Our building-services research group inspects dry indoor pipework that cannot be taken down. Operators push a camera on a rod as far as the first riser or second bend, and see nothing beyond it. They need a tethered in-pipe inspection crawler that drives itself through level runs, risers, elbows and branches. It must send back a live picture with its own light, and its attitude, so that the operator knows which way is up.

The crawler hangs on the tether we already have. This is 15 m long and has a 1.2 mm supply lead, and a 1.6 mm screened cable with the return, a data pair, a video pair and a 300 N aramid core. At full length in a riser it pulls back with 5.4 N. The supply box has the fuse and the cut-off switch, and can be set to make up the voltage lost on the way. If the crawler jams, it is pulled out by the tether.

Worn running surfaces must be changed with hand tools, without opening the electronics.

The maker is a small instrument workshop with general machining, sheet-metal, printing, rubber and resin casting, and electronics benches. It can call on the usual catalogue suppliers and subcontractors for grinding, springs, gears, coatings and mouldings.

| Target or limit | Value |
|---|---|
| Pipe bore | 80 to 100 mm |
| Elbows | 90°, 114 mm centre-line radius |
| Branches | tees, 86 mm from centre to end |
| Vertical climb with the whole tether | at least 30 mm/s |
| Mass without tether | at most 600 g |
| Length without tether | at most 300 mm |
| Supply at the crawler | 12 V, 8 W continuous |
| Recovery pull on the tether | 100 N |
| Surroundings | dry, indoors |
| Quantity | 5 a year |

---

**What a riser and a tee ask**

The riser sets the forces. I plan on 540 g, which weighs 5.3 N, and the tether adds 5.4 N. The robot must push hard enough on the wall to hold 10.7 N by friction, in any bore from 80 to 100 mm.

The tee sets the layout. Its opening is as wide as the pipe, so any drive unit that crosses it loses its wall for a moment, and something else must hold on. One long rigid robot fails earlier, in the elbow. With a 150 mm wheelbase, the outer wall curves away by 75²/(2 × 154) = 18 mm, and an 80 mm bore has no such room. So I split the robot into two short modules with a flexible coupling. Each has three driven tracks at 120°, and the modules are rolled 51° against each other, which is 60° less 9° of twist at the coupling. There are 83 mm between front and rear tracks, so in an 80 mm pipe the rear ones still stand on whole wall when the front ones are over the opening.

Four tracks per module would grip more evenly, but folded to the stop their treads would run into each other. Three clear.

**A motor longer than the track is wide**

Each track gets its own motor, because the robot steers into a branch by speed differences. A 10 mm gearmotor with encoder is 42.4 mm long. Laid across the track between two 8.2 mm pulleys, it makes a unit 58.8 mm wide. At that width an 80 mm bore leaves 27 mm of height from the axis, and a folded track reaches 35.5 mm. So the motor lies along the track, and mitre gears turn the drive through 90°. Wheels at both ends would then need a second gear pair. Belts carry the drive to the far end and give a long contact too.

Each track has two 2 mm pitch belts of 66 teeth on 16-tooth pulleys, 49.9 mm apart. At the belt's pitch radius of 5.09 mm, the climb asks 10.7/6 × 5.09 = 9.1 mNm of each axle. I estimate 5 mNm of losses in the treads and 3 in the idler bushes, so 17 mNm in all. The 0.75 W, 12 V coreless motor gives 0.741 mNm. Through 64:1 at 73% and the mitre gears at 95% that is 33 mNm, with 45 at stall. Without load the belt runs at 87 mm/s, so the climb runs at about 87 × (1 − 17/45) = 54 mm/s.

The mitre gears are bought brass, module 0.5, 15 teeth. The rated torque puts 33/3.1 = 10.6 N on a tooth, about 45 MPa at its root. The cross shaft runs in two shielded 3 × 6 × 2.5 mm bearings. A third takes the pinion's thrust and most of its side load; the gearhead's own bearings steady the rear end of the pinion's shaft.

The treads are silicone, moulded onto the belts in their fitted oval. A moulded oval resists being driven round, so the grade matters. With Shore A 5 I estimate up to 14 mNm per tread, reckoned for one 1 mm higher, which resists more. I set the two belts of a track 16 teeth apart, so that their peaks come in turn. The axle then peaks at an estimated 27 mNm, or 35 with the shortest belts in tolerance, briefly above the rated 33. A harder grade would wear longer but could stall the motor. One tread should be tried before twelve are moulded.

**Ten millimetres of radius in nine millimetres of room**

A folded motor box lies 8.7 mm above the body plates, and must rise 13 mm from there to reach the wall of a 100 mm bore. A two-stage telescopic guide would keep under 3 mm of overlap in each stage, and could jam. Parallel swinging arms fit, but they shift the track along the pipe as they fold, and keep it from tilting over a dent. I use two straight-line linkages per track. The long link measures 20 mm between end pins. A 10 mm short link holds its middle, so its outer end moves straight out above the hinge. One spring on a 3 mm shaft pushes both sliders apart. Either end can fold alone. Full tilt lengthens the distance between the track pins from 50 to 51.9 mm, and a 2 mm slot in the rear lug takes that up.

The spring has 0.135 N/mm and is 62 mm long when free. In an 80 mm bore it is 16.2 mm long and bears 6.2 N. The links stand flat there, 6.5 mm high over 18.9 mm, so a track presses with only 2 × 6.2 × 6.5/18.9 = 4.3 N. In a 100 mm bore it is 12.8 N. The climb therefore needs a friction of 1.8/4.3 = 0.42 in the narrowest pipe, 0.46 with the linkage's losses. Clean dry silicone should give about 1. A stiffer spring would help, but this one already bears 1,140 MPa at the fold stop.

**Materials for five robots**

At this number nothing repays casting tools. Caps, straps, hinge blocks, sliders and motor boxes are milled from 6061 aluminium; plates and links are laser-cut; pins and shafts are turned stainless with ground journals, except the idler axles, which stay as turned. Only the treads get a mould, which makes 60 a year. The motor box is one piece, 13 mm square at both ends and turned to 12 mm between them. Its wall round the 10 mm motor is 1 mm, too thin for a joint between separate blocks.

The body is two three-sided caps, 62 mm apart over their outer faces, with 0.8 mm plates clamped under straps. Pegs on the hinge blocks stand in notches of the caps and keep the tracks upright. The main circuit boards stand radially in the corners, between the linkages.

**Bending freely, pulling straight**

In the elbow, module centres 153.6 mm apart stand at about 153.6/114 rad = 77° to each other. Two universal joints in a row could allow that, but nothing would straighten them again. I use a stainless coil of 1.3 mm wire, 85 mm long, with 1.8 N/mm. A recovery pull would ruin it, so a 0.8 mm aramid cord inside is taut after 2 mm of stretch, when the coil bears 3.5 N. Knotted, the cord holds about 300 N.

The tether's core is tied through an eye in a clamp on the rear cap, and a saddle grips both leads behind it. Tether and link each have a plug outside the bodies. The link between the modules hangs slack for a 90° bend, and is tied to a bracket so that a snag does not reach its plug. A flat cable loops from each encoder to a board behind the body, with slack for the fold. At 0.72 A the tether's 3.4 Ω lose 2.4 V, so the supply box is set to 14.5 V.

**Putting it together**

Linkages, motor units and fitted caps are built on the bench. The boards go between the caps and are plugged in while the body is open on three sides. Then linkages, plates and straps close it. Each track hangs on two headed pins with clips. A belt slides on sideways with both its pulleys, and two screws hold them. Then the coil and cord join the modules, and link and tether are plugged in and gripped last.

**Against the brief**

- Bore 80 to 100 mm: to be tested at 80 mm. Over the pulleys the tracks fold to 76.2 mm and open to 102.8 mm. Between the pulleys the soft tread bulges to 79.0 mm when folded, which an 80 mm bore still clears. The top flat cable's loop stands 43.5 mm from the axis when its track is open, and has to fold in with it.
- Elbows: to be tested. In an 80 mm elbow the outer wall curves 2.0 mm over a track's wheelbase, and the tracks have 80 − 76.2 = 3.8 mm of diameter left to fold. Treads 1 mm higher would leave only 1.9 mm, which is too little. The bent coil also tries to straighten the modules, and its moment has still to be worked out against the 4.3/2 = 2.1 N of each track end. The price of the low treads is less silicone to wear.
- Tees: to be tested. In an 80 mm riser the rear tracks may have to hold on alone, which asks a friction of 10.7/(3 × 4.3) = 0.83, or 0.91 with the linkage's losses, and silicone gives only about 1. Treads 1 mm higher would press with only 3.6 N and ask 1.0, or 1.1 with the losses. When the rear tracks hold on alone, each rear axle also carries 9.1 mNm more than in a plain climb, and peaks at 36 mNm, or 44 with the shortest belts, against 45 at stall, so the test must include such belts. Turning into the branch isn't shown: the room and the wall contact round the tee's corner must be worked out before release.
- Climb at 30 mm/s: to be tested. With the treads' ripple I expect about 50 mm/s, and 36 with the shortest belts.
- Mass: met, 523 g. The sums for the climb keep the 540 g that I plan on.
- Length: met, 258 mm from lens to tether sleeve.
- 12 V, 8 W continuous: to be tested. Six motors at their rated 81 mA and 165 mA for boards, camera and lights make 7.8 W. The rail is laid out for 0.72 A, or 8.6 W, so peaks can go above the limit, and the controllers have to hold the mean to 8/12 = 0.67 A.
- Recovery pull of 100 N: to be tested as assembled. The knotted cord holds about 300 N. The core is rated at 300 N, but its knot may leave only half of that.
- Dry, indoors: open. The gears are open, and a wet or dusty 80 mm riser will make the treads slip. Dry pipes can be dusty too, so I have to ask the group whether theirs are clean or can be swept first.
- Changing treads: met, two screws per belt.
- Picture, light and attitude: to be tested over the full tether. The head holds a bought camera with three white LEDs, and a board with accelerometer and gyro.
- Five a year: met with the processes above.

The trade-offs are these. A track presses less the further it folds, so the body sits low in a level pipe and may pitch onto a stop. If one end of a track folds alone, the spring bears 4.7 N. On a table that end lifts with only 4.7 × 4.5/19.5 = 1.1 N against 1.3 N, half a module's weight, so it stays down until it is opened by hand. No hand reaches it in a pipe, so this is unsolved: the spring would have to give more than 1.3 × 19.5/4.5 = 5.6 N there, or a module must prove that it drives on with one end down. There is no brake; only gearhead friction and shorted motor windings slow a descent. If the treads slip, the robot can drop out of a riser's open foot onto the operator, so it needs a catch that clamps over that opening, lets the tether through and stops 5.3 N × 15 m = 80 J. The belts have no tensioner, so their length tolerance shows up as drag.

The need for that catch is missed: the model below doesn't have it, and this holds up the robot's release. I have yet to work out how it clamps on pipes of different outside diameters, and how far it gives. Even over 100 mm, the 80 J make 80/0.1 = 800 N on average.

design.py (build123d, millimetres) builds the pieces and their assembly, and ends with product, the parts list, where each made piece names the folder of its shop programs. Its other words: bodies: what moves as one, the first standing still; joins: how the copies of a body hold; joints: a tree, each at 0 in the pose drawn; stops: copies that meet at the end of a range; loops: pins that close a linkage; couples: gears, screws, belts and cables; springs: their two ends; cables: drawn only; order: each copy with the way it comes from, and how far; show: about six seconds of the product at work; slings: cloth or cord fast to two bodies; yearly: how many are made in a year; spec: the ratings, loads, sizes and flows of such a product; drives: what moves each axis. Part 1 of 3:

FILE: design.py
"""Tethered in-pipe inspection crawler for bores of 80 to 100 mm: two modules of three sprung twin-belt tracks, joined by a coil spring."""

import math

from build123d import *


# A module's frame: Y along the pipe (camera toward -Y), Z toward its first track, X across that track.
TRACK_ANGLES = (0, 120, 240)
MODULE_ROLL = 60
COUPLING_TWIST = -9
RISE = 4.9
AXIS_HEIGHT = 40.1

# Threads: major diameter -> pitch
THREAD_PITCH = {1.6: 0.35, 2: 0.4, 3: 0.5}
SMALL_SCREW, SMALL_HEAD, SMALL_RIM, SMALL_CLEAR = 1.6, 3.0, 0.3, 1.8  # ISO 7046 M1.6
LONG_SCREW_L, SHORT_SCREW_L, FLUSH_SINK = 5, 3, 3.6
SET_SCREW, SET_SCREW_L = 2, 2
CENTRE_SCREW, CENTRE_SCREW_L, CENTRE_HEAD, CENTRE_CLEAR = 3, 6, 5.5, 3.2  # ISO 4762
EDGE, LEAD_IN = 0.2, 0.3
RUNNING, PRESS = 0.03, 0.02

# Body
BODY_L, CAP_T, CAP_R, CAP_CORNER = 62, 4, 9, 1
CAP_IN, CAP_OUT = BODY_L / 2 - CAP_T, BODY_L / 2
PEG, PEG_PLAY, PEG_TOP_R, PEG_ROOT_R, NOTCH_R = 4.6, 0.05, 0.5, 1.5, 1.3  # a hinge block's peg in its notch, which keeps the track upright
PLATE_T, PLATE_W, PLATE_GAP = 0.8, 12.5, 5
STRAP_L, STRAP_T, STRAP_CORNER, TONGUE_W = 21, 1, 0.5, 4.4
STRAP_SCREWS_X, STRAP_HOLES_X = (-7.5, 7.5), (-4, 4)
TONGUE_ROOM = 0.2  # over the peg, for the scatter of the plates' thickness
STRAP_SCREW_L, CAP_THREAD_L, CAP_DRILL_L = 4, 2.8, 3.4
CORNER_ANGLES = (60, 180, 300)
WIRE_HOLE_D, WIRE_HOLE_R = 3.6, 6.8  # its sleeve's bore of 3 passes the link's two leads side by side
SLOT_W, SLOT_IN, SLOT_OUT = 1.8, 11.3, 14.7  # for a board of 1.6 +-10%
KEY_R, KEY_CORNER, KEY_DEPTH = 2.3, 1.5, 2  # the three-sided recess that clocks collar, seats and tether clamp
KEY_THREAD_L, KEY_DRILL_L = 4.8, 5.6

# Folding linkage
SHAFT_D, SHAFT_R, PIN_R = 3, 6.5, 12
AXLE_Y = 25  # hinges and drive axles lie this far from a module's middle
LINK, LINK_W, EYE_D, KNEE_EYE_D = 10, 3.2, 3.6, 4.1
LONG_T, SHORT_T, LINK_GAP = 1.5, 2.5, 0.1
PIN_D, PIN_BORE = 2, 1.1
JOURNAL_D = 2.5  # the middle of a hollow pin, and the ends of a spring shaft
PIN_HEAD_D, PIN_HEAD_T, PIN_GROOVE_W = 3, 0.6, 0.5  # a track comes off on its two headed pins
PIN_CLIP_GROOVE, PIN_CLIP_D, PIN_CLIP_T, CLIP_LAND = 1.5, 4, 0.4, 0.7  # DIN 6799
HOLDER_T, HOLDER_W, HOLDER_FOOT, HOLDER_CHINE, HOLDER_SHOULDER = 4, 7.2, 2.7, 0.4, 2.8
HOLDER_LUG_W, HOLDER_HEAD, HOLDER_CORNER, HOLDER_FILLET = 3.6, 2.25, 0.4, 1.5
RECESS_W, RECESS_FLOOR, BOSS_D = 5.6, 1, 5.2  # the spring reaches through a slider's hub to this floor
BUSH_D, BUSH_L, BUSH_NOSE_D, BUSH_NOSE_L, SPACER_D, SPACER_BORE = 4, 9.5, 3.5, 1, 3.6, 2.6
# The spring has 0.135 N/mm. At the fold stop it is 15 long, 5 clear of solid, and bears 6.3 N and 1140 MPa (Wahl), 45% of its wire's strength.
SPRING_D, SPRING_WIRE, SPRING_COILS, SPRING_FREE = 5.4, 0.43, 21, 62
PIN_RISE = PIN_R - SHAFT_R
SHORT_X = HOLDER_LUG_W / 2 + LINK_GAP
LONG_X = SHORT_X + SHORT_T + LINK_GAP
SPACER_L = LONG_X - SHORT_X
OPEN_SPAN = 7.5  # from slider pin to hinge pin, when boss and bush meet the hinge block
OPEN_LIFT = math.sqrt((2 * LINK) ** 2 - OPEN_SPAN ** 2)
SLIDER_Y = AXLE_Y - OPEN_SPAN
SLIDER_BACK, BOSS_END = HOLDER_T / 2 + RECESS_FLOOR, OPEN_SPAN - HOLDER_T / 2  # from the slider's pin
SPRING_L = 2 * SLIDER_Y + HOLDER_T

# Motor box; a track's frame has its origin on the motor's axis, midway between the track pins
BOX, TUBE_D = 13, 12
BOX_FRONT, GEAR_BLOCK_END, IDLER_BLOCK_START, BOX_REAR = -30, -11, 17, 31
LUG_DROP, LUG_R, LUG_FILLET, TILT_SLOT = 8.5, 2.25, 3.2, 2
LUG_W = 2 * (LONG_X - LINK_GAP)
CLIP_ROOM = 2.6  # beside the lugs the box is rebated to this far above the track pins, for their clips of 4.25
OPENING_D = 10
OPENING_L, RIB_D, RIB_END, CROSS_BORE = 11, 9, -15.2, 8.5
LOCK_SCREW, LOCK_X, LOCK_YS, LOCK_THREAD_L, LOCK_DRILL_L = 3, 3.5, (-13.6, 20), 3.5, 4.6
LOCK_L, LOCK_TIP, LOCK_CONE = 2.5, 0.75, 120  # ISO 4027
SIDE_T, SIDE_D, SIDE_REACH = 2, 12, 8.3
SIDE_SPIGOT, SIDE_LIP, SIDE_HOLE = 1, 0.5, 5.2
SIDE_SCREWS = ((7.5, 3.7), (7.5, -3.7), (11.3, 0))  # behind and above the axle
SIDE_SINKS = (FLUSH_SINK, FLUSH_SINK, 4.2)  # the short screw lies deeper, to take all the thread of the wall over the pinion's housing
SIDE_X = BOX / 2 + SIDE_T
AXLE_R = PIN_R + OPEN_LIFT + LUG_DROP
FOLDED_LIFT = LUG_R + HOLDER_HEAD
SLIDER_STROKE = math.sqrt((2 * LINK) ** 2 - FOLDED_LIFT ** 2) - OPEN_SPAN

# Drive
ENCODER_END = 36.5
MOTOR_D, GEARHEAD_L, MOTOR_L, ENCODER_L = 10, 17.2, 17, 8.2
MOTOR_FACE = ENCODER_END - ENCODER_L - MOTOR_L - GEARHEAD_L
PILOT_D, PILOT_L, OUTPUT_D, OUTPUT_L, OUTPUT_FLAT, OUTPUT_FLAT_L = 4, 1, 2, 7.5, 1.8, 3.9
FACE_HOLE_YS, FACE_THREAD_L = (-3.5, 3.5), 2.5  # the gearhead's two M1.6 holes
STUD_L, STUD_PROUD, STUD_SLOT_W, STUD_SLOT_DEPTH = 4, 2, 2, 2.5  # a stud in each stands in a slot across the pinion's housing
MITRE_MODULE, MITRE_TEETH, MITRE_FACE, MITRE_BACKLASH = 0.5, 15, 1.8, 0.05  # 45 MPa at the roots under the rated torque
MITRE_FRONT, MITRE_HUB_END, MITRE_HUB_D, PINION_BORE = 2.9, 5.1, 6, 2.5  # from the cone's apex
AXLE_D = 3
COLLAR_D, AXLE_FLAT, AXLE_PLAY = 3.7, 1.3, 0.15
POCKET_L, POCKET_CORNER, END_THREAD_L, END_DRILL_L = 6.4, 0.8, 3.8, 4.5  # a drive pulley's seat on its shaft
BEARING_D, BEARING_W, INNER_RING_D, OUTER_RING_BORE = 6, 2.5, 4.3, 4.4  # MR63ZZ
BEARING_X, BEARING_SEAT = SIDE_X - SIDE_LIP - BEARING_W, BEARING_D - PRESS / 2
NOSE_D, HOUSING_LIP, HOUSING_BORE, ACCESS_D = 8.8, 1, 6.5, 2.2  # the pinion's housing
MUFF_D, MUFF_L, MUFF_BORE_L = 5, 7, 5.8  # the end of the pinion's shaft that takes the gearhead's
BELT_PITCH, BELT_W, BELT_T, BELT_TOOTH, BELT_CORD, BELT_TEETH, PULLEY_TEETH = 2, 6, 0.63, 0.75, 0.254, 66, 16  # 2GT
PITCH_R = BELT_PITCH * PULLEY_TEETH / (2 * math.pi)
BELT_SLACK = 0.2  # there is no tensioner: a belt is this much longer than its taut way round the pulleys
BELT_HALF = (BELT_PITCH * (BELT_TEETH - PULLEY_TEETH) - BELT_SLACK) / 4  # from a belt's middle to each pulley's axis
BELT_Y, IDLER_Y = BELT_HALF - AXLE_Y, 2 * BELT_HALF - AXLE_Y
PULLEY_D, GROOVE_D, GROOVE_R, BELT_TOOTH_R = 9.68, 1.2, 4.69, 0.53  # round 2GT grooves and teeth
PULLEY_X, PULLEY_L, FLANGE_D, FLANGE_T, PULLEY_SPIGOT = 9, 8.2, 12, 0.8, 6.5
BELT_X = PULLEY_X + PULLEY_L / 2
IDLER_BUSH_D, IDLER_BUSH_L, IDLER_PRESS_L, IDLER_COLLAR_D, END_PLAY = 5, 6, 3.2, 4.5, 0.1
IDLER_HEAD_D, IDLER_HEAD_T, IDLER_EYE_D = 4, 0.6, 4.3  # the axle's screw lies sunk in the idler's face
IDLER_SEAT_L = PULLEY_L - FLANGE_T
IDLER_BUSH_X, IDLER_END_X = PULLEY_X + IDLER_SEAT_L - IDLER_BUSH_L, PULLEY_X + IDLER_SEAT_L + END_PLAY
TREAD_R, TREAD_W, TREAD_NECK_R, BULGE = 10.5, 7.8, 6.2, 1.5  # a higher tread would leave the tracks too little fold for an 80 mm elbow

# Sensor head, coupling and tether
HEAD_D, HEAD_L, NECK_D, NECK_L = 12, 8.5, 8, 3.2
HEAD_BORE_L, CAMERA_D, CAMERA_L = 7.4, 8, 4
CAMERA_RIM_D, CAMERA_RIM_L, LENS_D, LENS_L, PUPIL_D = 10, 1.8, 8, 3, 3
LAMPS, LAMP_D, LAMP_R = 3, 1, 3  # the camera's own LEDs, round its pupil
HEAD_SCREW_Z, HEAD_LEAD_Z, HEAD_LEAD_D = 9.4, 6.4, 2.4
COIL_WIRE, COIL_D, COIL_TURNS, COIL_L = 1.3, 10.5, 12, 85
SEAT_NECK_L, SEAT_FLANGE_D, SEAT_FLANGE_T, SEAT_SPIGOT_L = 0.7, 11, 0.8, 7
SEAT_Z = SEAT_NECK_L + SEAT_FLANGE_T
CLAMP_TURN, CLAMP_Z, CLAMP_SCREW_L, CLAMP_THREAD_L, CLAMP_DRILL_L = 270, 2.7, 5, 4.6, 6
COIL_CLOCK = -15  # the front clamp screw lies between two turns
CORD_D, CORD_EYE_D, POST_D, POST_L, POST_EYE_RISE = 0.8, 2, 5, 5.5, 2.5  # the recovery cord is tied through a post on each seat
POWER_LEAD_D, SIGNAL_LEAD_D = 1.2, 1.6
POWER_CORE_D, SIGNAL_CORE_D, BUNDLE_D = 0.6, 0.4, 1.5  # AWG 28 and 32 in PFA, which the plugs' contacts take, and the bus's six cores together
SPLICE_D, SPLICE_L, SPLICE_BEND, SPLICE_XS = 1.7, 4, 2.4, (-2.5, 0.2)
BRACKET_T, BRACKET_HEEL, BRACKET_FOOT, BRACKET_L, BRACKET_RISE, BRACKET_BEND = 0.8, 2, 3.6, 15.5, 2.8, 30  # the link's bracket, from its screw
BRACKET_EARS, BRACKET_EAR_L, LINK_GRIP_X, LINK_GRIP_L = 7, 1.5, 9.5, 8
TIE_W, TIE_T, TIE_HEAD, TIE_SQUEEZE = 1.8, 0.8, 3, 0.4
ANCHOR_D, ANCHOR_L, DECK_Z, EYE_Z = 12, 18, 3.5, 7  # the tether's clamp
GRIP_WALL, GRIP_L, CHANNEL_H = 0.8, 12, 2.6  # the saddle squeezes a rubber sleeve of 3.2 into this channel
SADDLE_W, SADDLE_T, SADDLE_SCREW_X, SADDLE_CLEAR = 5, 1.5, 4, 2.2
CHANNEL_W, GRIP_H = POWER_LEAD_D + SIGNAL_LEAD_D + 2 * GRIP_WALL, SIGNAL_LEAD_D + 2 * GRIP_WALL
SLEEVE_WALL, SLEEVE_PLAY, SLEEVE_PROUD = 0.25, 0.1, 0.5  # DIN 40621 sleeving lines the leads' holes

# Boards and flat cables
BOARD_T, THIN_BOARD_T, BOARD_IN, BOARD_BAY_Y, BOARD_BAY_R, BOARD_CORNER = 1.6, 0.8, 2.2, 18, 9.5, 1
TAB_L, TAB_IN, TAB_OUT = CAP_T - 0.2, SLOT_IN - 0.15, SLOT_OUT + 0.15
BOARD_END = CAP_IN - 0.2
CABLE_BOARD_R, CABLE_BOARD_CORNER, BOARD_PLAY = 11, 6, 0.1
WASHER_D, WASHER_BORE, WASHER_T, WASHER_ROOM = 10, 6.4, 1.2, 1
SENSOR_FLAT, SENSOR_CORNER = 3.3, 1.5
PLUG_X, PLUG_Y, PLUG_H = 17, 8.8, 0.9  # mouths of the sockets at both ends of a slot board
WIRE_PAD_R, WIRE_PAD_PITCH = 6.3, 1.27
SOCKET_R, SOCKET_W, SOCKET_D, SOCKET_H, SOCKET_DEPTH = 7.8, 8.1, 3, 4.6, 3
BUS_R, BUS_W, BUS_D, BUS_H, BUS_WALL, BUS_DEPTH, BUS_MATED, BUS_BARB = 11.3, 8, 3, 4.7, 0.5, 3.2, 6.2, 0.4  # Molex Pico-Clasp, without the hood over its latch
BUS_WAYS, BUS_PITCH, BUS_CAVITY_D = 6, 1, 0.8
FLAT_W, FLAT_T, FLAT_RISE, FLAT_GRIP, FLAT_BEND = 7, 0.3, 2, 2, 2.5
CABLE_BOARD_Y = CAP_OUT + WASHER_ROOM
SEAT_Y = CABLE_BOARD_Y + THIN_BOARD_T
HEAD_KEY_L, SEAT_KEY_L = KEY_DEPTH - EDGE, KEY_DEPTH + SEAT_Y - CAP_OUT  # the collar seats on the cap's face; seats and clamp on the floor of its recess
MODULE_PITCH = 2 * (SEAT_Y + SEAT_Z) + COIL_L
FLAT_TOP, FLAT_PLUGGED = AXLE_R + FLAT_RISE, SEAT_Y + SOCKET_H
# The bends of a flat cable from its encoder on: their centres along the pipe and from the axis, and their radii, negative if clockwise
TOP_LOOP = ((42, FLAT_TOP + 20, 20), (55, 38.5, -5), (45, 34, -15))
SIDE_LOOP = ((37, FLAT_TOP - FLAT_BEND, -FLAT_BEND), (42, 30.5, 4.5), (55.5, 19, -7), (37, 13, 8), (36, 19, FLAT_BEND))
REAR_LOOP = ((37, FLAT_TOP - 5, -5), (33, 27, -9), (42, 17, 4))
LINK_SAG = 23  # the link hangs slack enough for a bend of 90 degrees to any side

ON_FLOOR = (Align.CENTER, Align.CENTER, Align.MIN)
HANGING = (Align.CENTER, Align.CENTER, Align.MAX)


def polar(radius, angle):
    """A point at an angle from the second axis toward the first."""
    return radius * math.sin(math.radians(angle)), radius * math.cos(math.radians(angle))


def core(thread):
    return thread - THREAD_PITCH[thread]


def corners_at(sketch, test):
    return [v for v in sketch.vertices() if test(v)]


def turned(profile):
    """A solid of revolution about Z from (diameter, z) corners."""
    with BuildPart() as part:
        with BuildSketch(Plane.XZ):
            Polygon(*[(d / 2, z) for d, z in profile], align=None)
        revolve(axis=Axis.Z)
    return part.part


def ring(outer, bore, length, outer_edge=0, bore_edge=0):
    with BuildPart() as part:
        Cylinder(outer / 2, length, align=ON_FLOOR)
        Hole(bore / 2)
        for d, size in ((outer, outer_edge), (bore, bore_edge)):
            if size:
                chamfer([e for e in part.edges().filter_by(GeomType.CIRCLE) if abs(2 * e.radius - d) < 1e-6], size)
    return part.part


def tapped_hole(mouth, thread, thread_l, drill_l):
    """The room of a blind tapped hole, from the plane of its mouth downward."""
    point = core(thread) / 2 / math.tan(math.radians(59))
    return mouth.location * turned([(0, 0), (thread, 0), (thread, -thread_l), (core(thread), -thread_l), (core(thread), -drill_l), (0, -drill_l - point)])


# ---------------------------------------------------------------- body

def triangle(inradius, corner):
    with BuildSketch() as outline:
        RegularPolygon(inradius, 3, major_radius=False, rotation=-90)
        fillet(outline.vertices(), corner)
    return outline.sketch


def key_outline(play):
    """The recess in a cap, or what fits it with this play on each side."""
    return triangle(KEY_R + play, KEY_CORNER + play)


def cap_outline():
    floor = SHAFT_R - PEG / 2
    with BuildSketch() as notch:
        with Locations((0, floor)):
            Rectangle(PEG, CAP_R, align=(Align.CENTER, Align.MIN))
        fillet(notch.vertices().group_by(Axis.Y)[0], NOTCH_R)
    with BuildSketch() as outline:
        add(triangle(CAP_R, CAP_CORNER))
        with PolarLocations(0, 3):
            add(notch.sketch, mode=Mode.SUBTRACT)
    return outline.sketch


def cap_screw_mouths():
    return [Plane(Rot(0, 0, a) * Pos(x, CAP_R, CAP_T / 2) * Rot(-90, 0, 0)) for a in TRACK_ANGLES for x in STRAP_SCREWS_X]


def make_body_cap():
    with BuildPart() as cap:
        extrude(cap_outline(), CAP_T)
        extrude(Pos(0, 0, CAP_T) * key_outline(0), -KEY_DEPTH, mode=Mode.SUBTRACT)
        chamfer(cap.faces().sort_by(Axis.Z)[-1].inner_wires()[0].edges(), LEAD_IN)
        Hole(CENTRE_CLEAR / 2)
        with Locations(*[polar(WIRE_HOLE_R, a) for a in CORNER_ANGLES]):
            Hole(WIRE_HOLE_D / 2)
        with BuildSketch():
            with PolarLocations((SLOT_IN + SLOT_OUT) / 2, 3, start_angle=-90):
                SlotCenterToCenter(SLOT_OUT - SLOT_IN, SLOT_W)
        extrude(amount=CAP_T, mode=Mode.SUBTRACT)
        add([tapped_hole(mouth, SMALL_SCREW, CAP_THREAD_L, CAP_DRILL_L) for mouth in cap_screw_mouths()], mode=Mode.SUBTRACT)
    return cap.part


PLATE_HOLES = [(x, way * (CAP_IN + CAP_T / 2)) for x in STRAP_SCREWS_X if x > 0 for way in (-1, 1)]


def body_plate_outline():
    with BuildSketch() as outline:
        with Locations((PLATE_GAP / 2, 0)):
            Rectangle(PLATE_W, BODY_L, align=(Align.MIN, Align.CENTER))
        with Locations(*PLATE_HOLES):
            Circle(SMALL_CLEAR / 2, mode=Mode.SUBTRACT)
    return outline.sketch


def make_body_plate():
    with BuildPart() as plate:
        extrude(body_plate_outline(), PLATE_T)
    return plate.part


def strap_outline():
    with BuildSketch() as outline:
        RectangleRounded(STRAP_L, CAP_T, STRAP_CORNER)
    return outline.sketch


TONGUE_H = CAP_R + PLATE_T - SHAFT_R - PEG / 2 - TONGUE_ROOM


def make_strap():
    """It clamps two plates to a cap, and its tongue shuts the hinge block's peg in."""
    with BuildPart() as strap:
        extrude(strap_outline(), STRAP_T)
        Box(TONGUE_W, CAP_T, TONGUE_H, align=HANGING)
        with Locations(*[(x, 0) for x in STRAP_SCREWS_X + STRAP_HOLES_X]):
            Hole(SMALL_CLEAR / 2)
    return strap.part


# ---------------------------------------------------------------- linkage

def holder_outline():
    """Sliders and hinge blocks share it: a hub on the shaft, cut away toward the boards, and a lug for the pin."""
    side, lug = HOLDER_W / 2, HOLDER_LUG_W / 2
    half = [(side - (HOLDER_FOOT - HOLDER_CHINE), -HOLDER_FOOT), (side, -HOLDER_CHINE), (side, HOLDER_SHOULDER - (side - lug)), (lug, HOLDER_SHOULDER), (lug, PIN_RISE + HOLDER_HEAD)]
    with BuildSketch() as outline:
        Polygon(*half, *[(-x, y) for x, y in reversed(half)], align=None)
        fillet(corners_at(outline, lambda v: abs(v.Y - HOLDER_SHOULDER) < 1e-6), HOLDER_FILLET)
        fillet(outline.vertices().group_by(Axis.Y)[-1], HOLDER_CORNER)
    return outline.sketch


def peg_outline():
    """It stands on the floor of its notch, where the track's load presses it."""
    with BuildSketch() as outline:
        Rectangle(PEG - PEG_PLAY, PEG)
        fillet(outline.vertices().group_by(Axis.Y)[0], PEG_ROOT_R)
        fillet(outline.vertices().group_by(Axis.Y)[-1], PEG_TOP_R)
    return outline.sketch


def make_slider():
    """Z points toward the spring, whose recess is open to the body's axis. The boss behind it holds the bush."""
    with BuildPart() as slider:
        extrude(Pos(0, 0, HOLDER_T / 2) * holder_outline(), -HOLDER_T / 2 - SLIDER_BACK)
        Cylinder(BOSS_D / 2, BOSS_END, align=HANGING)
        with BuildSketch():
            with Locations((0, -HOLDER_FOOT)):
                SlotCenterToCenter(2 * HOLDER_FOOT, RECESS_W, rotation=90)
        extrude(amount=HOLDER_T / 2, both=True, mode=Mode.SUBTRACT)
        with Locations(Plane.YZ * Pos(PIN_RISE, 0)):
            Hole(JOURNAL_D / 2)
        with Locations((0, 0, -HOLDER_T / 2)):
            CounterSinkHole(BUSH_D / 2, BUSH_D / 2 + EDGE, counter_sink_angle=90)
    return slider.part


def make_hinge_block():
    with BuildPart() as block:
        extrude(holder_outline(), HOLDER_T / 2, both=True)
        extrude(Pos(0, 0, HOLDER_T / 2) * peg_outline(), CAP_T)
        with Locations(Plane.YZ * Pos(PIN_RISE, 0)):
            Hole(JOURNAL_D / 2)
        Hole(JOURNAL_D / 2)
    return block.part


def bush_profile():
    tight = BUSH_D + PRESS
    return [(tight - 2 * EDGE, 0), (tight, EDGE), (tight, BUSH_L - BUSH_NOSE_L), (BUSH_NOSE_D, BUSH_L)]


def make_slider_bush():
    """It is pressed in flush with the slider's boss. Its other end guides the spring, whose coils ride up its nose."""
    return turned([(SHAFT_D + RUNNING, 0), *bush_profile(), (SHAFT_D + RUNNING, BUSH_L)])


def stepped_profile(end_d, middle_d, shoulder, end):
    """A pin or shaft about its middle, with a shoulder and a lead-in at both ends."""
    half = [(middle_d, shoulder), (end_d, shoulder), (end_d, end - LEAD_IN), (end_d - LEAD_IN, end)]
    return [(d, -z) for d, z in reversed(half)] + half


def spring_shaft_profile():
    """Its ends slip into the hinge blocks, so that each block finds its own notch; the caps shut all three in."""
    return stepped_profile(JOURNAL_D - RUNNING, SHAFT_D, AXLE_Y - (HOLDER_T + END_PLAY) / 2, CAP_OUT - END_PLAY)


def make_spring_shaft():
    profile = spring_shaft_profile()
    return turned([(0, profile[0][1]), *profile, (0, profile[-1][1])])


def make_linkage_spring():
    return ring(SPRING_D, SPRING_D - 2 * SPRING_WIRE, SPRING_L)


LONG_EYES, SHORT_EYES = (EYE_D, EYE_D, EYE_D), (EYE_D, KNEE_EYE_D)


def link_outline(eyes):
    with BuildSketch() as outline:
        Rectangle(LINK * (len(eyes) - 1), LINK_W, align=(Align.MIN, Align.CENTER))
        for k, eye in enumerate(eyes):
            with Locations((LINK * k, 0)):
                Circle(eye / 2)
        fillet(corners_at(outline, lambda v: abs(abs(v.Y) - LINK_W / 2) < 1e-6), EYE_D)
    return outline.sketch


def make_long_link():
    with BuildPart() as link:
        extrude(link_outline(LONG_EYES), LONG_T)
        with Locations(*[(LINK * k, 0) for k in range(3)]):
            Hole(PIN_D / 2)
    return link.part


def make_short_link():
    """The hinge pin is tight in the first eye; the knee pin runs in the second."""
    with BuildPart() as link:
        extrude(link_outline(SHORT_EYES), SHORT_T)
        Hole(PIN_D / 2)
        with Locations((LINK, 0)):
            Hole(JOURNAL_D / 2)
    return link.part


def make_pin_spacer():
    return ring(SPACER_D, SPACER_BORE, SPACER_L)


def hollow_pin_profile(shoulder, link):
    """A link is pressed onto each end as far as the shoulder, which keeps the side gaps open."""
    return stepped_profile(PIN_D + PRESS, JOURNAL_D - RUNNING, shoulder, shoulder + link)


def hollow_pin(shoulder, link):
    return turned([(PIN_BORE, -shoulder - link), *hollow_pin_profile(shoulder, link), (PIN_BORE, shoulder + link)])


def make_hinge_pin():
    return hollow_pin(SHORT_X, SHORT_T)


def make_link_pin():
    return hollow_pin(LONG_X, LONG_T)


PIN_HEAD_X = LONG_X + LONG_T
PIN_CLIP_Z = 2 * PIN_HEAD_X + END_PLAY


def track_pin_profile():
    """From the head to the tip; z = 0 is under the head."""
    shank, land = PIN_D - RUNNING, PIN_CLIP_Z + PIN_GROOVE_W
    return [(PIN_HEAD_D, -PIN_HEAD_T), (PIN_HEAD_D, 0), (shank, 0), (shank, PIN_CLIP_Z), (PIN_CLIP_GROOVE, PIN_CLIP_Z), (PIN_CLIP_GROOVE, land), (shank, land),
            (shank, land + CLIP_LAND), (shank - 2 * LEAD_IN, land + CLIP_LAND + LEAD_IN)]


def make_track_pin():
    profile = track_pin_profile()
    return turned([(0, profile[0][1]), *profile, (0, profile[-1][1])])


# ---------------------------------------------------------------- track unit

def lug_outline(inner, outer, end):
    """A lug round the pin places from inner to outer; its outer flank runs into the end of the box."""
    way, run, drop = math.copysign(1, end), abs(end - outer), LUG_DROP - BOX / 2
    slope = math.atan2(drop, run) + math.asin(LUG_R / math.hypot(drop, run))
    dy, z = way * LUG_R * math.sin(slope), -LUG_DROP - LUG_R * math.cos(slope)
    with BuildSketch() as outline:
        Polygon((end, -BOX / 2), (outer + dy, z), (inner - dy, z), (inner - way * run, -BOX / 2), align=None)
        with Locations(((inner + outer) / 2, -LUG_DROP)):
            SlotCenterToCenter(abs(outer - inner), 2 * LUG_R) if outer != inner else Circle(LUG_R)
    return outline.sketch


def motor_box_outline():
    """Seen from the side: both blocks, the stock of the tube, and the lugs for the long links."""
    lugs = [lug_outline(-AXLE_Y, -AXLE_Y, BOX_FRONT), lug_outline(AXLE_Y, AXLE_Y + TILT_SLOT, BOX_REAR)]
    with BuildSketch() as outline:
        with Locations((BOX_FRONT, 0)):
            Rectangle(BOX_REAR - BOX_FRONT, BOX, align=(Align.MIN, Align.CENTER))
        add(lugs)
        fillet(corners_at(outline, lambda v: abs(v.Y + BOX / 2) < 1e-6 and abs(v.X) < AXLE_Y), LUG_FILLET)
    return outline.sketch


def lock_screw_mouths():
    return [Plane((x, y, BOX / 2)) for y in LOCK_YS for x in (-LOCK_X, LOCK_X)]


def make_motor_box():
    with BuildPart() as box:
        extrude(Plane.YZ * motor_box_outline(), BOX / 2, both=True)
        with Locations(Plane.YZ * Pos(IDLER_Y, 0)):
            Cylinder(SIDE_D / 2, 2 * SIDE_X)
            Hole(AXLE_D / 2)
        with Locations(*[(way * (LUG_W + BOX) / 2, 0, CLIP_ROOM - LUG_DROP) for way in (-1, 1)]):
            Box(BOX, 3 * BOX_REAR, BOX, align=HANGING, mode=Mode.SUBTRACT)
        with BuildSketch(Plane.XZ.offset(-GEAR_BLOCK_END)):
            Circle(BOX)
            Circle(TUBE_D / 2, mode=Mode.SUBTRACT)
        extrude(amount=GEAR_BLOCK_END - IDLER_BLOCK_START, mode=Mode.SUBTRACT)
        with Locations(Plane.YZ * Pos(-AXLE_Y, 0)):
            Hole(CROSS_BORE / 2)
        with Locations(*[Plane.YZ * Pos(y - AXLE_Y, z) for y, z in SIDE_SCREWS]):
            Hole(SMALL_SCREW / 2)
        with BuildSketch(Plane.YZ):
            with Locations((-AXLE_Y, -LUG_DROP)):
                Circle(PIN_D / 2)
            with Locations((AXLE_Y + TILT_SLOT / 2, -LUG_DROP)):
                SlotCenterToCenter(TILT_SLOT, PIN_D + RUNNING)
        extrude(amount=BOX, both=True, mode=Mode.SUBTRACT)
        add([tapped_hole(mouth, LOCK_SCREW, LOCK_THREAD_L, LOCK_DRILL_L) for mouth in lock_screw_mouths()], mode=Mode.SUBTRACT)
        seat, lead = MOTOR_D + RUNNING, LEAD_IN  # gearhead of 10 mm, 0/-0.1
        add(Rot(-90, 0, 0) * turned([(0, BOX_FRONT), (OPENING_D + 2 * lead, BOX_FRONT), (OPENING_D, BOX_FRONT + lead), (OPENING_D, BOX_FRONT + OPENING_L), (RIB_D, BOX_FRONT + OPENING_L),
                                     (RIB_D, RIB_END), (seat, RIB_END), (seat, BOX_REAR - lead), (seat + 2 * lead, BOX_REAR), (0, BOX_REAR)]), mode=Mode.SUBTRACT)
    return box.part


def bearing_plate_outline():
    with BuildSketch() as outline:
        with Locations((SIDE_REACH / 2, 0)):
            SlotCenterToCenter(SIDE_REACH, SIDE_D)
    return outline.sketch


def make_bearing_plate():
    with BuildPart() as plate:
        extrude(bearing_plate_outline(), SIDE_T)
        Cylinder((CROSS_BORE - PRESS) / 2, SIDE_SPIGOT, align=HANGING)
        with Locations(Plane.XY.offset(-SIDE_SPIGOT).reverse()):
            CounterBoreHole(SIDE_HOLE / 2, BEARING_SEAT / 2, SIDE_SPIGOT + SIDE_T - SIDE_LIP)
        chamfer(plate.faces().sort_by(Axis.Z)[0].edges(), EDGE)
        for (x, y), sink in zip(SIDE_SCREWS, SIDE_SINKS):
            with Locations((x, y, SIDE_T)):
                CounterSinkHole(SMALL_CLEAR / 2, sink / 2, counter_sink_angle=90)
    return plate.part


# The pinion's shaft and housing have their origin at the cone's apex, and Z toward the motor.
RIB_Z, MOTOR_Z, BEARING_BACK = AXLE_Y + RIB_END, AXLE_Y + MOTOR_FACE, BEARING_X + BEARING_W
MUFF_Z = BEARING_BACK + HOUSING_LIP + LEAD_IN
MUFF_END, MUFF_BORE, MUFF_SCREW_Z = MUFF_Z + MUFF_L, OUTPUT_D + PRESS, MOTOR_Z - OUTPUT_L + OUTPUT_FLAT_L / 2


def side_mouth(radius, z, angle=0):
    return Plane(Rot(0, 0, angle) * Pos(radius, 0, z) * Rot(0, 90, 0))


def pinion_shaft_profile():
    tight = PINION_BORE + PRESS
    return [(tight - LEAD_IN, MITRE_FRONT), (tight, MITRE_FRONT + LEAD_IN), (tight, BEARING_X), (AXLE_D, BEARING_X), (AXLE_D, BEARING_BACK), (COLLAR_D, BEARING_BACK),
            (COLLAR_D, MUFF_Z), (MUFF_D, MUFF_Z), (MUFF_D, MUFF_END)]


def make_pinion_shaft():
    """The pinion is pressed to its shoulder, and shuts in the bearing that takes its thrust. A muff couples the other end to the gearhead."""
    floor = MUFF_END - MUFF_BORE_L
    with BuildPart() as shaft:
        add(turned([(0, MITRE_FRONT), *pinion_shaft_profile(), (MUFF_BORE + 2 * LEAD_IN, MUFF_END), (MUFF_BORE, MUFF_END - LEAD_IN), (MUFF_BORE, floor), (0, floor - LEAD_IN * MUFF_BORE)]))
        with Locations(side_mouth(MUFF_D / 2, MUFF_SCREW_Z)):
            Cylinder(SMALL_SCREW / 2, MUFF_D / 2, align=HANGING, mode=Mode.SUBTRACT)
    return shaft.part


def pinion_housing_profile():
    return [(NOSE_D - 2 * LEAD_IN, BEARING_X), (NOSE_D, BEARING_X + LEAD_IN), (NOSE_D, RIB_Z), (MOTOR_D - 2 * EDGE, RIB_Z), (MOTOR_D, RIB_Z + EDGE), (MOTOR_D, MOTOR_Z)]


def make_pinion_housing():
    """It lies against the rib of the motor box, which sets the pinion's mounting distance. The gearhead lies against it, with its studs in the slot."""
    lip = BEARING_BACK + HOUSING_LIP
    with BuildPart() as housing:
        add(turned([*pinion_housing_profile(), (HOUSING_BORE, MOTOR_Z), (HOUSING_BORE, lip), (SIDE_HOLE, lip), (SIDE_HOLE, BEARING_BACK), (BEARING_SEAT, BEARING_BACK),
                    (BEARING_SEAT, BEARING_X + LEAD_IN), (BEARING_SEAT + 2 * LEAD_IN, BEARING_X)]))
        with Locations(side_mouth(MOTOR_D / 2, MUFF_SCREW_Z)):
            Cylinder(ACCESS_D / 2, MOTOR_D / 2, align=HANGING, mode=Mode.SUBTRACT)
        with Locations((0, 0, MOTOR_Z)):
            Box(STUD_SLOT_W, 2 * MOTOR_D, STUD_SLOT_DEPTH, align=HANGING, mode=Mode.SUBTRACT)
    return housing.part


CROSS_HALF, CROSS_END_D, CROSS_FLAT, CROSS_FLAT_Z = PULLEY_X + POCKET_L, AXLE_D - RUNNING, AXLE_FLAT - RUNNING / 2, PULLEY_X - EDGE
COLLAR_START, GEAR_SEAT_END = AXLE_PLAY - BEARING_X, BEARING_X - EDGE


def make_cross_shaft():
    """The mitre gear is pressed to the collar, and its thrust holds it against the near bearing; the end play lies at the far one."""
    end = [(AXLE_D, SIDE_X), (CROSS_END_D, SIDE_X), (CROSS_END_D, CROSS_HALF - LEAD_IN), (CROSS_END_D - LEAD_IN, CROSS_HALF), (0, CROSS_HALF)]
    with BuildPart() as shaft:
        add(turned([*[(d, -z) for d, z in reversed(end)], (AXLE_D, COLLAR_START), (COLLAR_D, COLLAR_START), (COLLAR_D, MITRE_FRONT), (AXLE_D + PRESS, MITRE_FRONT),
                    (AXLE_D + PRESS, GEAR_SEAT_END), (AXLE_D, GEAR_SEAT_END), *end]))
        for turn in (Rot(), Rot(180, 0, 0)):
            with Locations(turn * Pos(CROSS_FLAT, 0, CROSS_FLAT_Z)):
                Box(AXLE_D, AXLE_D, PULLEY_L, align=(Align.MIN, Align.CENTER, Align.MIN), mode=Mode.SUBTRACT)
            add(tapped_hole(Plane(turn * Pos(0, 0, CROSS_HALF)), SMALL_SCREW, END_THREAD_L, END_DRILL_L), mode=Mode.SUBTRACT)
    return shaft.part


def idler_axle_profile():
    """From the pressed end outward; z = 0 is the face of the motor box."""
    tight, journal, collar, end = AXLE_D + PRESS, AXLE_D - RUNNING, IDLER_BUSH_X - END_PLAY - SIDE_X, IDLER_END_X - SIDE_X
    return [(tight - 2 * EDGE, -IDLER_PRESS_L), (tight, EDGE - IDLER_PRESS_L), (tight, 0), (IDLER_COLLAR_D, 0), (IDLER_COLLAR_D, collar), (journal, collar),
            (journal, end - LEAD_IN), (journal - LEAD_IN, end)]


def make_idler_axle():
    """A screw is drawn tight against its end; the idler's bush runs between that head and the collar."""
    profile = idler_axle_profile()
    with BuildPart() as axle:
        add(turned([(0, profile[0][1]), *profile, (0, profile[-1][1])]))
        add(tapped_hole(Plane.XY.offset(profile[-1][1]), SMALL_SCREW, END_THREAD_L, END_DRILL_L), mode=Mode.SUBTRACT)
    return axle.part


def pulley_grooves():
    return [polar(GROOVE_R, 90 + 360 * k / PULLEY_TEETH) for k in range(PULLEY_TEETH)]


def pulley_profile():
    tight, drum_end = PULLEY_SPIGOT + PRESS, PULLEY_L - FLANGE_T
    return [(tight - EDGE, 0), (tight, EDGE / 2), (tight, FLANGE_T), (PULLEY_D, FLANGE_T), (PULLEY_D, drum_end), (FLANGE_D, drum_end), (FLANGE_D, PULLEY_L - EDGE), (FLANGE_D - 2 * EDGE, PULLEY_L)]


def pulley():
    """Toothed drum with its outer flange; the inner flange is pressed on its spigot."""
    with BuildPart() as part:
        add(turned([(0, 0), *pulley_profile(), (0, PULLEY_L)]))
        with Locations(*pulley_grooves()):
            Cylinder(GROOVE_D / 2, PULLEY_L - FLANGE_T, align=ON_FLOOR, mode=Mode.SUBTRACT)
    return part.part


def drive_pocket_outline():
    with BuildSketch() as outline:
        Circle(AXLE_D / 2)
        Rectangle(AXLE_D, AXLE_D, align=(Align.MIN, Align.CENTER), mode=Mode.SUBTRACT)
        Rectangle(AXLE_FLAT, AXLE_D, align=(Align.MIN, Align.CENTER))
        fillet(outline.vertices().group_by(Axis.X)[-1], POCKET_CORNER)
    return outline.sketch


def make_drive_pulley():
    """A D-shaped pocket takes the shaft's flat, and a central screw draws its floor against the shaft's end."""
    with BuildPart() as part:
        add(pulley())
        extrude(drive_pocket_outline(), POCKET_L, mode=Mode.SUBTRACT)
        Cone(AXLE_D / 2 + LEAD_IN, 0, AXLE_D / 2 + LEAD_IN, align=ON_FLOOR, mode=Mode.SUBTRACT)
        with Locations((0, 0, PULLEY_L)):
            CounterSinkHole(SMALL_CLEAR / 2, FLUSH_SINK / 2, counter_sink_angle=90)
    return part.part


def make_idler_pulley():
    """Its bush is pressed in from the inner side as far as the outer flange."""
    with BuildPart() as part:
        add(pulley())
        with Locations(Plane.XY.reverse()):
            CounterBoreHole(IDLER_EYE_D / 2, IDLER_BUSH_D / 2, IDLER_SEAT_L)
        chamfer(part.faces().sort_by(Axis.Z)[0].inner_wires()[0].edges(), LEAD_IN)
    return part.part


def make_pulley_flange():
    return ring(FLANGE_D, PULLEY_SPIGOT, FLANGE_T, outer_edge=EDGE)


# Each run of a belt bulges: it is an arc about a far centre.
BULGE_CENTRE = (BELT_HALF ** 2 - BULGE ** 2) / (2 * BULGE)
BULGE_ANGLE = math.atan2(BELT_HALF, BULGE_CENTRE)


def belt_line(radius):
    """The closed line that runs round both axles at this radius."""
    x, y = BELT_HALF + radius * math.sin(BULGE_ANGLE), radius * math.cos(BULGE_ANGLE)
    with BuildLine() as line:
        for way in (1, -1):
            ThreePointArc((way * x, -way * y), (way * (BELT_HALF + radius), 0), (way * x, way * y))
            ThreePointArc((way * x, way * y), (0, way * (radius + BULGE)), (-way * x, way * y))
    return line.wire()


def cord_place(step):
    """A frame on the fitted belt's cord, so many teeth on from its end; X points outward."""
    far = BULGE_CENTRE + BULGE + PITCH_R
    wrap, run, quarter = PITCH_R * (math.pi / 2 - BULGE_ANGLE), far * BULGE_ANGLE, BELT_TEETH / 4
    half_turns, step = divmod(step, 2 * quarter)
    before_middle = (quarter - step) * (wrap + run) / quarter
    if abs(before_middle) <= run:
        place = Pos(0, -BULGE_CENTRE) * Rot(0, 0, 90 - math.degrees(before_middle / far)) * Pos(far, 0)
    else:
        way = math.copysign(1, before_middle)
        place = Pos(way * BELT_HALF, 0) * Rot(0, 0, 90 - way * math.degrees(BULGE_ANGLE + (abs(before_middle) - run) / PITCH_R)) * Pos(PITCH_R, 0)
    return Rot(0, 0, 180 * half_turns) * place


BELT_LAND = PITCH_R - BELT_CORD
BELT_BACK = BELT_LAND + BELT_T


def make_timing_belt():
    with BuildPart() as belt:
        with BuildSketch():
            add(Face(belt_line(BELT_BACK), [belt_line(BELT_LAND)]))
            with Locations(*[cord_place(k) * Pos(BELT_TOOTH_R - BELT_TOOTH - BELT_CORD, 0) for k in range(BELT_TEETH)]):
                Circle(BELT_TOOTH_R)
        extrude(amount=BELT_W / 2, both=True)
    return belt.part


def make_tread():
    """A round bead on a neck that passes between the flanges: soft silicone of Shore A 5, moulded in this shape onto the belt's buffed and primed back."""
    with BuildPart() as tread:
        with BuildSketch(Plane.XZ * Pos(BELT_HALF, 0)):
            with Locations((TREAD_R - TREAD_W / 2, 0)):
                Circle(TREAD_W / 2)
            Rectangle(2 * TREAD_NECK_R, 2 * TREAD_W, mode=Mode.SUBTRACT)
            with Locations((BELT_BACK, 0)):
                Rectangle(TREAD_NECK_R - BELT_BACK, BELT_W, align=(Align.MIN, Align.CENTER))
        sweep(path=belt_line(BELT_BACK))
    return tread.part


# ---------------------------------------------------------------- sensor head, coupling, tether

HEAD_END = NECK_L + HEAD_L
HEAD_FLOOR = HEAD_END - HEAD_BORE_L
HEAD_LEAD_ANGLE, CAMERA_SEAT = 30, CAMERA_D + RUNNING


def keyed(profile, key_l, thread_l=KEY_THREAD_L, drill_l=KEY_DRILL_L):
    """A turned piece that stands on z = 0, with a key below it that goes into a cap's recess and takes the centre screw."""
    with BuildPart() as part:
        add(turned([(0, 0), *profile, (0, profile[-1][1])]))
        extrude(key_outline(-RUNNING), -key_l)
        add(tapped_hole(Plane.XY.offset(-key_l).reverse(), CENTRE_SCREW, thread_l, drill_l), mode=Mode.SUBTRACT)
    return part.part


def sensor_outline(play):
    """The sensor board's pocket, or the board with this play; the flat sets the sensor's axes."""
    with BuildSketch() as outline:
        Circle(CAMERA_D / 2 + play)
        with Locations((-SENSOR_FLAT - play, 0)):
            Rectangle(CAMERA_D, CAMERA_D, align=(Align.MAX, Align.CENTER), mode=Mode.SUBTRACT)
        fillet(outline.vertices().group_by(Axis.X)[0], SENSOR_CORNER + play)
    return outline.sketch


def collar_profile():
    return [(NECK_D, 0), (NECK_D, NECK_L), (HEAD_D, NECK_L), (HEAD_D, HEAD_END - EDGE), (HEAD_D - 2 * EDGE, HEAD_END)]


def make_camera_collar():
    through, ledge = HEAD_KEY_L + HEAD_FLOOR, HEAD_FLOOR + THIN_BOARD_T
    with BuildPart() as collar:
        add(keyed([*collar_profile(), (CAMERA_SEAT + 2 * EDGE, HEAD_END), (CAMERA_SEAT, HEAD_END - EDGE), (CAMERA_SEAT, ledge)], HEAD_KEY_L, through, through + THIN_BOARD_T))
        extrude(Pos(0, 0, HEAD_FLOOR) * sensor_outline(0), THIN_BOARD_T, mode=Mode.SUBTRACT)
        for d, z, angle in ((SET_SCREW, HEAD_SCREW_Z, 0), (HEAD_LEAD_D, HEAD_LEAD_Z, -HEAD_LEAD_ANGLE)):
            with Locations(side_mouth(HEAD_D / 2, z, angle)):
                Cylinder(d / 2, HEAD_D / 2, align=HANGING, mode=Mode.SUBTRACT)
    return collar.part


SEAT_D = COIL_D - COIL_WIRE + PRESS
SEAT_END = SEAT_Z + SEAT_SPIGOT_L

POST_END, POST_EYE_Z, KNOT_Z = SEAT_END + POST_L, SEAT_END + POST_EYE_RISE, SEAT_END + 2 * POST_L
POST_MOUTHS = [side_mouth(POST_D / 2, POST_EYE_Z, angle) for angle in (0, 180)]


def seat_profile():
    return [(NECK_D, 0), (NECK_D, SEAT_NECK_L), (SEAT_FLANGE_D, SEAT_NECK_L), (SEAT_FLANGE_D, SEAT_Z), (SEAT_D, SEAT_Z), (SEAT_D, SEAT_END - 1), (SEAT_D - 2, SEAT_END),
            (POST_D, SEAT_END), (POST_D, POST_END - 2 * LEAD_IN), (POST_D - 4 * LEAD_IN, POST_END)]


def clamp_mouth(radius):
    """Over a corner of the key, so that the screw lies between two flat cable sockets."""
    return side_mouth(radius, SEAT_Z + CLAMP_Z, CLAMP_TURN)


def make_spring_seat():
    """The coil sits on its spigot, and the post inside the coil has an eye for the recovery cord."""
    with BuildPart() as seat:
        add(keyed(seat_profile(), SEAT_KEY_L))
        add(tapped_hole(clamp_mouth(SEAT_D / 2), SET_SCREW, CLAMP_THREAD_L, CLAMP_DRILL_L), mode=Mode.SUBTRACT)
        with Locations(*POST_MOUTHS):
            CounterSinkHole(CORD_EYE_D / 2, CORD_EYE_D / 2 + 2 * LEAD_IN, POST_D / 2, counter_sink_angle=90)
    return seat.part


BRACKET_RUN = BRACKET_RISE / math.tan(math.radians(BRACKET_BEND))


def bracket_outline(length):
    """From the screw's hole along +X; the ears at its end keep the tie on."""
    with BuildSketch() as outline:
        with Locations((length, 0)):
            RectangleRounded(length + BRACKET_HEEL, CHANNEL_W, 2 * EDGE, align=(Align.MAX, Align.CENTER))
            RectangleRounded(BRACKET_EAR_L, BRACKET_EARS, 2 * EDGE, align=(Align.MAX, Align.CENTER))
    return outline.sketch


def make_link_bracket():
    """Its foot clamps the coil's first two turns to the front seat, and its joggle lifts the link clear of the coil, in line with the plug."""
    low, high = BRACKET_T / 2, BRACKET_T / 2 + BRACKET_RISE
    with BuildPart() as bracket:
        with BuildSketch(Plane.XZ):
            with BuildLine():
                FilletPolyline((-BRACKET_HEEL, low), (BRACKET_FOOT, low), (BRACKET_FOOT + BRACKET_RUN, high), (BRACKET_L, high), radius=1.5 * BRACKET_T)
            trace(line_width=BRACKET_T)
        extrude(amount=BRACKET_EARS, both=True)
        extrude(bracket_outline(BRACKET_L), BRACKET_L, both=True, mode=Mode.INTERSECT)
        Hole(SADDLE_CLEAR / 2)
    return bracket.part


def make_coupling_spring():
    """Right-handed, with one closed and ground turn at each end."""
    steps, closed = 12, COIL_WIRE + 0.05
    height = lambda t: closed * min(t, 1) + (COIL_L - 2 * closed) / COIL_TURNS * min(max(t - 1, 0), COIL_TURNS) + closed * max(t - 1 - COIL_TURNS, 0)
    with BuildPart() as spring:
        with BuildLine() as coil:
            Spline([(*polar(COIL_D / 2, 90 - 360 * k / steps), height(k / steps)) for k in range(steps * (COIL_TURNS + 2) + 1)])
        with BuildSketch(Plane(coil.line @ 0, z_dir=coil.line % 0)):
            Circle(COIL_WIRE / 2)
        sweep(is_frenet=True)
        Box(2 * COIL_D, 2 * COIL_D, COIL_L, align=ON_FLOOR, mode=Mode.INTERSECT)
    return spring.part


DECK = Plane.XZ.offset(CHANNEL_H / 2)  # it faces a corner of the key; its Y is the clamp's Z
SADDLE_Z, GRIP_Z = ANCHOR_L - SADDLE_W / 2 - 2 * EDGE, ANCHOR_L - SADDLE_W - 1
CHANNEL_Z = DECK_Z + CHANNEL_W / 2
SADDLE_HOLES = [(-SADDLE_SCREW_X, 0), (SADDLE_SCREW_X, 0)]
EYE_L, EYE_MOUTHS = (ANCHOR_D - CHANNEL_H) / 2, [DECK.location * Pos(0, EYE_Z, -CHANNEL_H), side_mouth(ANCHOR_D / 2, EYE_Z, 90).location]


def anchor_profile():
    return [(NECK_D, 0), (NECK_D, SEAT_NECK_L), (ANCHOR_D, SEAT_NECK_L), (ANCHOR_D, ANCHOR_L - 2 * EDGE), (ANCHOR_D - 4 * EDGE, ANCHOR_L)]


def make_tether_clamp():
    """The leads lie in a channel under the saddle; the tether's aramid core is tied through the eye ahead of it."""
    with BuildPart() as clamp:
        add(keyed(anchor_profile(), SEAT_KEY_L))
        with Locations(DECK * Pos(0, DECK_Z)):
            Box(ANCHOR_D, ANCHOR_L, ANCHOR_D, align=(Align.CENTER, Align.MIN, Align.MIN), mode=Mode.SUBTRACT)
        with BuildSketch(DECK * Pos(0, CHANNEL_Z + ANCHOR_L / 2)):
            SlotCenterToCenter(ANCHOR_L, CHANNEL_W, rotation=90)
        extrude(amount=-CHANNEL_H, mode=Mode.SUBTRACT)
        with Locations(*EYE_MOUTHS):
            CounterSinkHole(CORD_EYE_D / 2, CORD_EYE_D / 2 + LEAD_IN, EYE_L, counter_sink_angle=90)
        with Locations(*[DECK * Pos(x, SADDLE_Z) for x, y in SADDLE_HOLES]):
            Hole(SET_SCREW / 2)
    return clamp.part


def saddle_outline():
    with BuildSketch() as outline:
        RectangleRounded(ANCHOR_D + 1, SADDLE_W, SADDLE_T)
    return outline.sketch


def make_tether_saddle():
    with BuildPart() as saddle:
        extrude(saddle_outline(), SADDLE_T)
        with Locations(*SADDLE_HOLES):
            Hole(SADDLE_CLEAR / 2)
    return saddle.part


# ---------------------------------------------------------------- boards

def slot_board_outline():
    """X along the body, Y out from its axis. A tab at each end stands in a cap; the bays beside them pass the leads."""
    half = [(BOARD_BAY_Y, BOARD_IN), (BOARD_BAY_Y, BOARD_BAY_R), (BOARD_END, BOARD_BAY_R), (BOARD_END, TAB_IN), (CAP_IN + TAB_L, TAB_IN), (CAP_IN + TAB_L, TAB_OUT)]
    with BuildSketch() as outline:
        Polygon(*half, *[(-x, y) for x, y in reversed(half)], align=None)
        fillet(corners_at(outline, lambda v: abs(abs(v.X) - BOARD_BAY_Y) < 1e-6), BOARD_CORNER)
    return outline.sketch


def make_slot_board():
    with BuildPart() as board:
        extrude(slot_board_outline(), BOARD_T)
    return board.part


def cable_board_outline():
    with BuildSketch() as outline:
        add(triangle(CABLE_BOARD_R, CABLE_BOARD_CORNER))
        add(key_outline(BOARD_PLAY), mode=Mode.SUBTRACT)
    return outline.sketch


def make_cable_board():
    with BuildPart() as board:
        extrude(cable_board_outline(), THIN_BOARD_T)
    return board.part


def make_sensor_board():
    with BuildPart() as board:
        extrude(sensor_outline(-BOARD_PLAY), THIN_BOARD_T)
    return board.part


make_controller_board = make_driver_board = make_processor_board = make_slot_board


# ---------------------------------------------------------------- bought parts

def make_gearmotor():
    """Gearhead and motor; the output points along +Z from the mounting face."""
    end, seam = -GEARHEAD_L - MOTOR_L, MOTOR_D - 2 * EDGE
    with BuildPart() as motor:
        add(turned([(0, end), (MOTOR_D, end), (MOTOR_D, -GEARHEAD_L - EDGE), (seam, -GEARHEAD_L), (MOTOR_D, EDGE - GEARHEAD_L), (MOTOR_D, -EDGE), (seam, 0), (PILOT_D, 0),
                    (PILOT_D, PILOT_L), (OUTPUT_D + RUNNING, PILOT_L), (OUTPUT_D + RUNNING, -OUTPUT_FLAT_L), (0, -OUTPUT_FLAT_L)]))
        with Locations(*[(0, y) for y in FACE_HOLE_YS]):
            Hole(SMALL_SCREW / 2, FACE_THREAD_L)
    return motor.part


def make_gearmotor_shaft():
    with BuildPart() as shaft:
        add(turned([(0, END_PLAY - OUTPUT_FLAT_L), (OUTPUT_D, END_PLAY - OUTPUT_FLAT_L), (OUTPUT_D, PILOT_L + END_PLAY), (AXLE_D, PILOT_L + END_PLAY), (AXLE_D, 2.3), (OUTPUT_D, 2.3),
                    (OUTPUT_D, OUTPUT_L), (0, OUTPUT_L)]))
        with Locations((OUTPUT_FLAT, 0, OUTPUT_L)):
            Box(OUTPUT_D, OUTPUT_D, OUTPUT_FLAT_L, align=HANGING, mode=Mode.SUBTRACT)
    return shaft.part


def make_encoder():
    with BuildPart() as encoder:
        Cylinder(MOTOR_D / 2, ENCODER_L, align=ON_FLOOR)
        chamfer(encoder.edges().sort_by(Axis.Z)[-1], 2 * EDGE)
        with Locations((0, FLAT_RISE, ENCODER_L)):
            Box(FLAT_W, FLAT_T, FLAT_GRIP, align=HANGING, mode=Mode.SUBTRACT)
    return encoder.part


def common_tangent(first, second):
    """The ends of the straight from one bend to the next."""
    (y0, z0, r0), (y1, z1, r1) = first, second
    heading = math.atan2(z1 - z0, y1 - y0) - math.asin((r1 - r0) / math.hypot(y1 - y0, z1 - z0))
    return [(y + r * math.sin(heading), z - r * math.cos(heading)) for y, z, r in (first, second)]


def make_flat_cable(loop):
    """From the encoder round to its socket, with slack for the fold."""
    bends = [(ENCODER_END - FLAT_GRIP, FLAT_TOP, 0), *loop, (FLAT_PLUGGED + LEAD_IN, SOCKET_R + FLAT_BEND, -FLAT_BEND), (FLAT_PLUGGED - SOCKET_DEPTH, SOCKET_R, 0)]
    with BuildPart() as cable:
        with BuildSketch(Plane.YZ):
            with BuildLine():
                before = None
                for pair in zip(bends, bends[1:]):
                    straight = Line(*common_tangent(*pair))
                    if before:
                        TangentArc(before @ 1, straight @ 0, tangent=before % 1)
                    before = straight
            trace(line_width=FLAT_T)
        extrude(amount=FLAT_W / 2, both=True)
    return cable.part


def make_flat_cable_socket():
    with BuildPart() as socket:
        Box(SOCKET_W, SOCKET_D, SOCKET_H, align=ON_FLOOR)
        with Locations((0, 0, SOCKET_H)):
            Box(FLAT_W, FLAT_T - 2 * PRESS, SOCKET_DEPTH, align=HANGING, mode=Mode.SUBTRACT)  # its contacts pinch the cable
    return socket.part


BUS_WINDOW = Pos(0, (BUS_D - BUS_WALL) / 2, BUS_H - BUS_DEPTH / 2)


def make_bus_socket():
    with BuildPart() as socket:
        Box(BUS_W, BUS_D, BUS_H, align=ON_FLOOR)
        with Locations((0, 0, BUS_H)):
            Box(BUS_W - 2 * BUS_WALL, BUS_D - 2 * BUS_WALL, BUS_DEPTH, align=HANGING, mode=Mode.SUBTRACT)
        with Locations(BUS_WINDOW):
            Box(BUS_W / 3 + EDGE, BUS_WALL, BUS_DEPTH / 2, mode=Mode.SUBTRACT)
    return socket.part


def make_bus_plug():
    """Its latch catches in the window of the socket."""
    depth, catch = BUS_D - 2 * BUS_WALL - EDGE / 2, BUS_H - BUS_DEPTH / 4 - RUNNING
    with BuildPart() as plug:
        with Locations((0, 0, BUS_MATED)):
            Box(BUS_W - 2 * BUS_WALL - EDGE / 2, depth, BUS_MATED - BUS_H + BUS_DEPTH, align=HANGING)
            Box(BUS_W, BUS_D, (BUS_MATED - BUS_H) / 2, align=HANGING)
        with BuildSketch(Plane.YZ):
            Polygon((depth / 2, catch), (depth / 2, catch - 3 * BUS_BARB), (depth / 2 + BUS_BARB, catch), align=None)
        extrude(amount=BUS_W / 6, both=True)
        with Locations((0, 0, BUS_MATED)), GridLocations(BUS_PITCH, 0, BUS_WAYS, 1):
            Hole(BUS_CAVITY_D / 2, BUS_DEPTH)
    return plug.part


def make_grip_sleeve(length):
    """As it lies round the two leads, before saddle or tie squeezes it; its free end is their bend relief."""
    with BuildPart() as sleeve:
        with BuildSketch():
            SlotOverall(CHANNEL_W, GRIP_H)
            SlotOverall(POWER_LEAD_D + SIGNAL_LEAD_D, SIGNAL_LEAD_D, mode=Mode.SUBTRACT)
        extrude(amount=length)
    return sleeve.part


def make_cable_tie():
    """Drawn tight round the link's sleeve and the bracket under it, and cut off at its head."""
    with BuildSketch() as bundle:
        with Locations((0, -GRIP_H / 2 - BRACKET_T)):
            Rectangle(CHANNEL_W, BRACKET_T + GRIP_H - TIE_SQUEEZE, align=(Align.CENTER, Align.MIN))
        fillet(bundle.vertices().group_by(Axis.Y)[-1], GRIP_H / 2)
    with BuildPart() as tie:
        with BuildSketch():
            add(bundle.sketch)
            offset(amount=TIE_T)
        extrude(amount=-TIE_W)
        with Locations((CHANNEL_W / 2, -GRIP_H / 4, 0)):
            Box(TIE_HEAD - TIE_T, TIE_HEAD, TIE_HEAD, align=(Align.MIN, Align.CENTER, Align.MAX))
        extrude(bundle.sketch, -TIE_HEAD, mode=Mode.SUBTRACT)
    return tie.part
